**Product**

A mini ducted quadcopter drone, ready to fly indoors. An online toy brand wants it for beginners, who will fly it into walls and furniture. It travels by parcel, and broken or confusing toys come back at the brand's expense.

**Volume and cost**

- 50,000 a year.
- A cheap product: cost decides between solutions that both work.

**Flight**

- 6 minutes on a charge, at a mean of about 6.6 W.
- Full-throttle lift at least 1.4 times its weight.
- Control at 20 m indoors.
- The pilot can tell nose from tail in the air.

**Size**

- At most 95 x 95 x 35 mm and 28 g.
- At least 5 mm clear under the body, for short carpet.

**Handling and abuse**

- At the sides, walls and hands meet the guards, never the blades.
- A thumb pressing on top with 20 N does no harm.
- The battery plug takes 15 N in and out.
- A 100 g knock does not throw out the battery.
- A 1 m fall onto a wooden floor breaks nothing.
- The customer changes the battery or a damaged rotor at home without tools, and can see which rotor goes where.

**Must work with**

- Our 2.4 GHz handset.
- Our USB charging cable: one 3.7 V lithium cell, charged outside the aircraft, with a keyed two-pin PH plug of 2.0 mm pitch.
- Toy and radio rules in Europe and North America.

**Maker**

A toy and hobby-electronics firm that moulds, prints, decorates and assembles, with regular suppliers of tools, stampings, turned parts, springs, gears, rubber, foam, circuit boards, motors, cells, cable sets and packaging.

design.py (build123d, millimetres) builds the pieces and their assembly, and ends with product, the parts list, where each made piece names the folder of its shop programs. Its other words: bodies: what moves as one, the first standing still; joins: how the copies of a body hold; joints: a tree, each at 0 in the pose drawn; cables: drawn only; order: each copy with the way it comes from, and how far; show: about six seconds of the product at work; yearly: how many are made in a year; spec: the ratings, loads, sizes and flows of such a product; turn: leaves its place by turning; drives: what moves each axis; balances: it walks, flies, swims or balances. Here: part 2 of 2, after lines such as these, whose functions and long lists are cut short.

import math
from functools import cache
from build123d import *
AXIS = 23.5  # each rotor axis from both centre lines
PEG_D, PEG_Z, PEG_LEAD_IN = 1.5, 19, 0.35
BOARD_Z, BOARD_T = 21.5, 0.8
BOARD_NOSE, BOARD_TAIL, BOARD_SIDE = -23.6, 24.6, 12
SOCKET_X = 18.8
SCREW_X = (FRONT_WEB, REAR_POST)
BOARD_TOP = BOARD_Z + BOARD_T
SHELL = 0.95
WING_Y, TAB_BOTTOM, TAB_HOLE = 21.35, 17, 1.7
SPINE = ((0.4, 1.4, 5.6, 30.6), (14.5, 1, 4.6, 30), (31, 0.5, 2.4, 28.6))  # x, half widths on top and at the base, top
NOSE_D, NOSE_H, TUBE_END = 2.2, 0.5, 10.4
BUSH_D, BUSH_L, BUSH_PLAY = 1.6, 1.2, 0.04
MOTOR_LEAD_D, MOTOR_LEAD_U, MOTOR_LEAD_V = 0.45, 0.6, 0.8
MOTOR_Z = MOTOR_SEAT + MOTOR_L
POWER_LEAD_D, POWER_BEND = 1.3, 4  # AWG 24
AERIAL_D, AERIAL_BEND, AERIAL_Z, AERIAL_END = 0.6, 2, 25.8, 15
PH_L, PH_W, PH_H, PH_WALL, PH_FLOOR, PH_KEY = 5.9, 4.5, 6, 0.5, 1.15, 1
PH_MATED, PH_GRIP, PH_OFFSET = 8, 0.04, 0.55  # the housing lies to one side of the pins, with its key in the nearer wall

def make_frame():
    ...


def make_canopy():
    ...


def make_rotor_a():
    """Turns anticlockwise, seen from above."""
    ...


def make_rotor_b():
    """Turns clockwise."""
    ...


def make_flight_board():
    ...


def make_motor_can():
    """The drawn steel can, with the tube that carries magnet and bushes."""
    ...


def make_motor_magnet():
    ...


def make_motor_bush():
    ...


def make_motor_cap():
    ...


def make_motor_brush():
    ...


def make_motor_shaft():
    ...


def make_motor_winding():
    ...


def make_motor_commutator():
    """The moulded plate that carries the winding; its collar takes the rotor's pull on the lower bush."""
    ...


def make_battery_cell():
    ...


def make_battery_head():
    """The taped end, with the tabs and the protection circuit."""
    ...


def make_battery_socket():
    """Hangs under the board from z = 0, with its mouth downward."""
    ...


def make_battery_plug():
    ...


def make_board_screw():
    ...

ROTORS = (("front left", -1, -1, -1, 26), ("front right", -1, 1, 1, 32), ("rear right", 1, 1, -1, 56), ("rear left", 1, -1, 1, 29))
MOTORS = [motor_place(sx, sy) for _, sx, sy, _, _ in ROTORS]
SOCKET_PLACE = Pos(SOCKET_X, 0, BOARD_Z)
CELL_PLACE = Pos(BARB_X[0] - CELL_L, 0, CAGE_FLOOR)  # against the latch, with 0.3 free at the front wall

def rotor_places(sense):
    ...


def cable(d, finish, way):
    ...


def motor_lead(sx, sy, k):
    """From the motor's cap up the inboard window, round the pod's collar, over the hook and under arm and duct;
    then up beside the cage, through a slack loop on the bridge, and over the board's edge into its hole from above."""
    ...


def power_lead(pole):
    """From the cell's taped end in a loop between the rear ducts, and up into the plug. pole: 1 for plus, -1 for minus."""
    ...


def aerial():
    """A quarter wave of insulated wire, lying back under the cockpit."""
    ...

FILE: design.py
if __name__ == "__main__":
    can, magnet, bush, cap, brush = make_motor_can(), make_motor_magnet(), make_motor_bush(), make_motor_cap(), make_motor_brush()
    shaft, winding, commutator, screw = make_motor_shaft(), make_motor_winding(), make_motor_commutator(), make_board_screw()
    assembly = Compound(children=[
        Location() * make_frame(),  # Frame-1
        Location() * make_canopy(),  # Canopy-1
        *[place * make_rotor_a() for place in rotor_places(1)],  # Rotor A
        *[place * make_rotor_b() for place in rotor_places(-1)],  # Rotor B
        Pos(0, 0, BOARD_Z) * make_flight_board(),  # Flight board-1
        *[Pos(x, 0, BOARD_TOP) * screw for x in SCREW_X],  # Board screw
        SOCKET_PLACE * make_battery_socket(),  # Battery socket-1
        SOCKET_PLACE * make_battery_plug(),  # Battery plug-1
        CELL_PLACE * make_battery_cell(),  # Battery cell-1
        CELL_PLACE * make_battery_head(),  # Battery head-1
        *[place * can for place in MOTORS],  # Motor can
        *[place * magnet for place in MOTORS],  # Motor magnet
        *[place * Pos(0, 0, z) * bush for place in MOTORS for z in (NOSE_H, BUSH_L - TUBE_END)],  # Motor bush
        *[place * cap for place in MOTORS],  # Motor cap
        *[place * Rot(0, 0, turn) * brush for place in MOTORS for turn in (0, 180)],  # Motor brush
        *[place * shaft for place in MOTORS],  # Motor shaft
        *[place * winding for place in MOTORS],  # Motor winding
        *[place * commutator for place in MOTORS],  # Motor commutator
    ])

MOTOR = "brushed coreless drone motor 615 with white end cap, 3.7 V, 0.8 A under load, 50000 rpm unloaded, 6 x 15 on a 0.8 shaft"
BATTERY = "lithium polymer pouch cell 781627, 3.7 V, 200 mAh, 25 C, with protection circuit, leads and JST PH plug"
NUMBERED = list(enumerate(ROTORS, 1))
ROTOR_COPY = {1: "Rotor B-1", 2: "Rotor A-1", 3: "Rotor B-2", 4: "Rotor A-2"}
LEAD_COLOURS = {-1: ("red plastic", "blue plastic"), 1: ("white plastic", "black plastic")}  # plus, minus


def motor_copies(n):
    once = [f"Motor {part}-{n}" for part in ("can", "magnet", "cap", "shaft", "winding", "commutator")]
    return once + [f"Motor {part}-{k}" for part in ("bush", "brush") for k in (2 * n - 1, 2 * n)]


def spin(*turns):
    return {name: 360 * sense * count for (name, _, _, sense, _), count in zip(ROTORS, turns)}


product = {
    "name": "Mini ducted quadcopter",
    "yearly": 50000,
    "pieces": {
        "Frame": {"folder": "frame", "material": "PP", "finish": "#232326 plastic"},
        "Canopy": {"folder": "canopy", "material": "ABS", "finish": "#e02a24 plastic"},
        "Rotor A": {"folder": "rotor_a", "material": "PA6", "finish": "#ee3f36 plastic"},
        "Rotor B": {"folder": "rotor_b", "material": "PA6", "finish": "#ee3f36 plastic"},
        "Flight board": {"folder": "flight_board", "material": "FR4", "finish": "green plastic"},  # solder mask
        "Board screw": {"bought": "TAPPING 1.4x4"},
        "Battery socket": {"bought": "JST PH header B2B-PH-K, 2 pins, 2.0 mm pitch", "material": "PA6", "finish": "white plastic", "grams": 0.15},  # PA66 with tinned brass pins
        "Battery plug": {"bought": "JST PH housing PHR-2 with crimp contacts, on the cell's leads", "material": "PA6", "finish": "white plastic", "grams": 0.15},  # PA66 with bronze contacts
        "Battery cell": {"bought": BATTERY, "material": "foil pouch, lithium polymer", "finish": "silver foil", "grams": 5.3},
        "Battery head": {"bought": BATTERY, "material": "circuit board under polyimide tape", "finish": "#c88a1e plastic", "grams": 0.5},
        "Motor can": {"bought": MOTOR, "material": "steel, nickel plated", "finish": "nickel", "grams": 0.68},
        "Motor magnet": {"bought": MOTOR, "material": "neodymium magnet", "finish": "nickel", "grams": 0.7},
        "Motor bush": {"bought": MOTOR, "material": "sintered bronze", "finish": "bronze", "grams": 0.012},
        "Motor cap": {"bought": MOTOR, "material": "PA6", "finish": "white plastic", "grams": 0.05},
        "Motor brush": {"bought": MOTOR, "material": "phosphor bronze", "finish": "brass", "grams": 0.002},
        "Motor shaft": {"bought": MOTOR, "material": "stainless steel", "finish": "steel", "grams": 0.07},
        "Motor winding": {"bought": MOTOR, "material": "copper", "finish": "copper", "grams": 0.24},
        "Motor commutator": {"bought": MOTOR, "material": "PA6", "finish": "#d8c9a0 plastic", "grams": 0.03},
    },
    "bodies": {"frame": ["Frame-1"], **{f"{name} rotor": [ROTOR_COPY[n], f"Motor shaft-{n}", f"Motor winding-{n}", f"Motor commutator-{n}"] for n, (name, *_) in NUMBERED}},
    "joins": [
        *[[f"Motor can-{n}", "Frame-1", "press"] for n, _ in NUMBERED],  # on four crush ribs, down to the pod's ledge
        *[[f"Motor shaft-{n}", ROTOR_COPY[n], "press"] for n, _ in NUMBERED],  # in a plain bore, down to its floor
        ["Canopy-1", "Frame-1", "snap"],  # hooked on one peg, the canopy shifts by 0.6, and about 6 N spring the other tab by 1.3
        ["Battery socket-1", "Flight board-1", "solder"],
        ["Battery plug-1", "Battery socket-1", "press"],  # held by its contacts and the housing's friction lock, and pulled by hand
        *[[part, "Frame-1", "snap"] for part in ("Battery cell-1", "Battery head-1")],  # the pack lies free between flat faces, with the latch's barbs behind its taped end
    ],
    "joints": [{"name": name, "type": "hinge", "on": "frame", "moves": f"{name} rotor", "at": [sx * AXIS, sy * AXIS, MOTOR_Z], "axis": [0, 0, 1]} for name, sx, sy, _, _ in ROTORS],
    # A motor gives 0.68 mN m an ampere, less 0.04 A of friction. In hover a rotor takes 0.29 mN m at about 23000 rpm; full throttle is
    # 0.5 mN m at about 29000 rpm, which lifts 10 g a rotor. The speed is that of the unloaded motor.
    "drives": [{"joint": name, "by": [f"Motor can-{n}", f"Motor shaft-{n}"], "rated": 0.0003, "peak": 0.0005, "speed": 50000 * 6, "brake": False} for n, (name, *_) in NUMBERED],
    "balances": True,
    # Rails: VBAT, 3.7 V from the cell through its protection circuit, which opens on a short, the red and black leads and plug J1:
    #        1.9 A in hover, within the plug's steady rating of 2 A, and 3.2 A in bursts of 2 s (0.1 W a contact);
    #        +3V0 from regulator U4, 40 mA, for controller U1, radio U2 and inertial sensor U3.
    # Motors, 0.46 A each in hover and 0.8 A at full throttle, lie between VBAT and a low-side transistor with a flywheel diode: front left M1, Q1 (red, blue);
    #        front right M2, Q2 (white, black); rear right M3, Q3 (red, blue); rear left M4, Q4 (white, black).
    # Shunts R12 (left) and R13 (right) give the controller the motors' current. A winding has 1.95 ohms and would take 1.9 A at rest,
    #        so the controller narrows the pulses to 0.8 A a motor, to 2 A in all after a burst, and cuts a blocked motor within 0.2 s.
    # The aerial is soldered into AE1. The red nose light and the blue tail light sit under the board's tongues. Pulling the plug stops everything.
    "cables": [
        *[cable(MOTOR_LEAD_D, LEAD_COLOURS[sense][k], motor_lead(sx, sy, k)) for _, sx, sy, sense, _ in ROTORS for k in (0, 1)],
        cable(POWER_LEAD_D, "red plastic", power_lead(1)),
        cable(POWER_LEAD_D, "black plastic", power_lead(-1)),
        cable(AERIAL_D, "black plastic", aerial()),
    ],
    "order": [
        {"put": ["Frame-1"]},
        *[{"put": motor_copies(n), "from": [0, 0, 1], "travel": 25} for n, _ in NUMBERED],  # leads first, out through the inboard window
        {"group": "board", "steps": [{"put": ["Flight board-1"]}, {"put": ["Battery socket-1"], "from": [0, 0, -1], "travel": 6}]},
        {"put": ["@board"], "turn": {"at": [BOARD_TAIL, 0, BOARD_Z], "axis": [0, 1, 0], "angle": 4}, "path": [[-1.5, 0, 0], [0, 0, 15]]},  # tail first, under the lip
        {"put": ["Board screw-1", "Board screw-2"], "from": [0, 0, 1], "travel": 10},  # then the motor leads go into their marked holes from above, and are soldered there
        {"put": list(ROTOR_COPY.values()), "from": [0, 0, 1], "travel": 10},
        # the left tab is hooked on its peg, then the right one is sprung over
        {"put": ["Canopy-1"], "turn": {"at": [0, SHELL / 2 - WING_Y, PEG_Z], "axis": [1, 0, 0], "angle": 8}, "path": [[0, -2.2, 0], [0, 0, 15]]},
        {"put": ["Battery cell-1", "Battery head-1"], "from": [1, 0, 0], "travel": 60},
        {"put": ["Battery plug-1"], "from": [0, 0, -1], "travel": 8},
    ],
    "show": [
        {"light": True, "seconds": 0.5},
        {"move": spin(2, 2, 2, 2), "seconds": 1.5},  # spool up
        {"move": spin(7, 7, 7, 7), "seconds": 1.5, "steady": True},  # hover
        {"move": spin(10, 10, 13, 13), "seconds": 1.25, "steady": True},  # forward: the rear pair runs faster
        {"move": spin(16, 13, 19, 16), "seconds": 1.25, "steady": True},  # yaw: one diagonal runs faster
    ],
    "spec": {
        "size": [85, 85, 32], "grams": 26, "volts": 3.7, "watts": 7.0, "run_hours": 0.1,
        "loads": [
            {"on": "Canopy-1", "newtons": 20, "way": [0, 0, -1], "at": [SPINE[0][0] + 2, 0, SPINE[0][3]]},  # a thumb
            {"on": "Battery plug-1", "newtons": 15, "way": [0, 0, 1], "at": [SOCKET_X, 0, BOARD_Z - PH_MATED]},  # plugging in
            {"on": "Battery socket-1", "newtons": 15, "way": [0, 0, -1], "at": [SOCKET_X, 0, BOARD_Z - PH_H]},  # unplugging
            {"on": "Battery head-1", "newtons": 5.7, "way": [1, 0, 0]},  # a knock of 100 g on the tail
        ],
    },
}
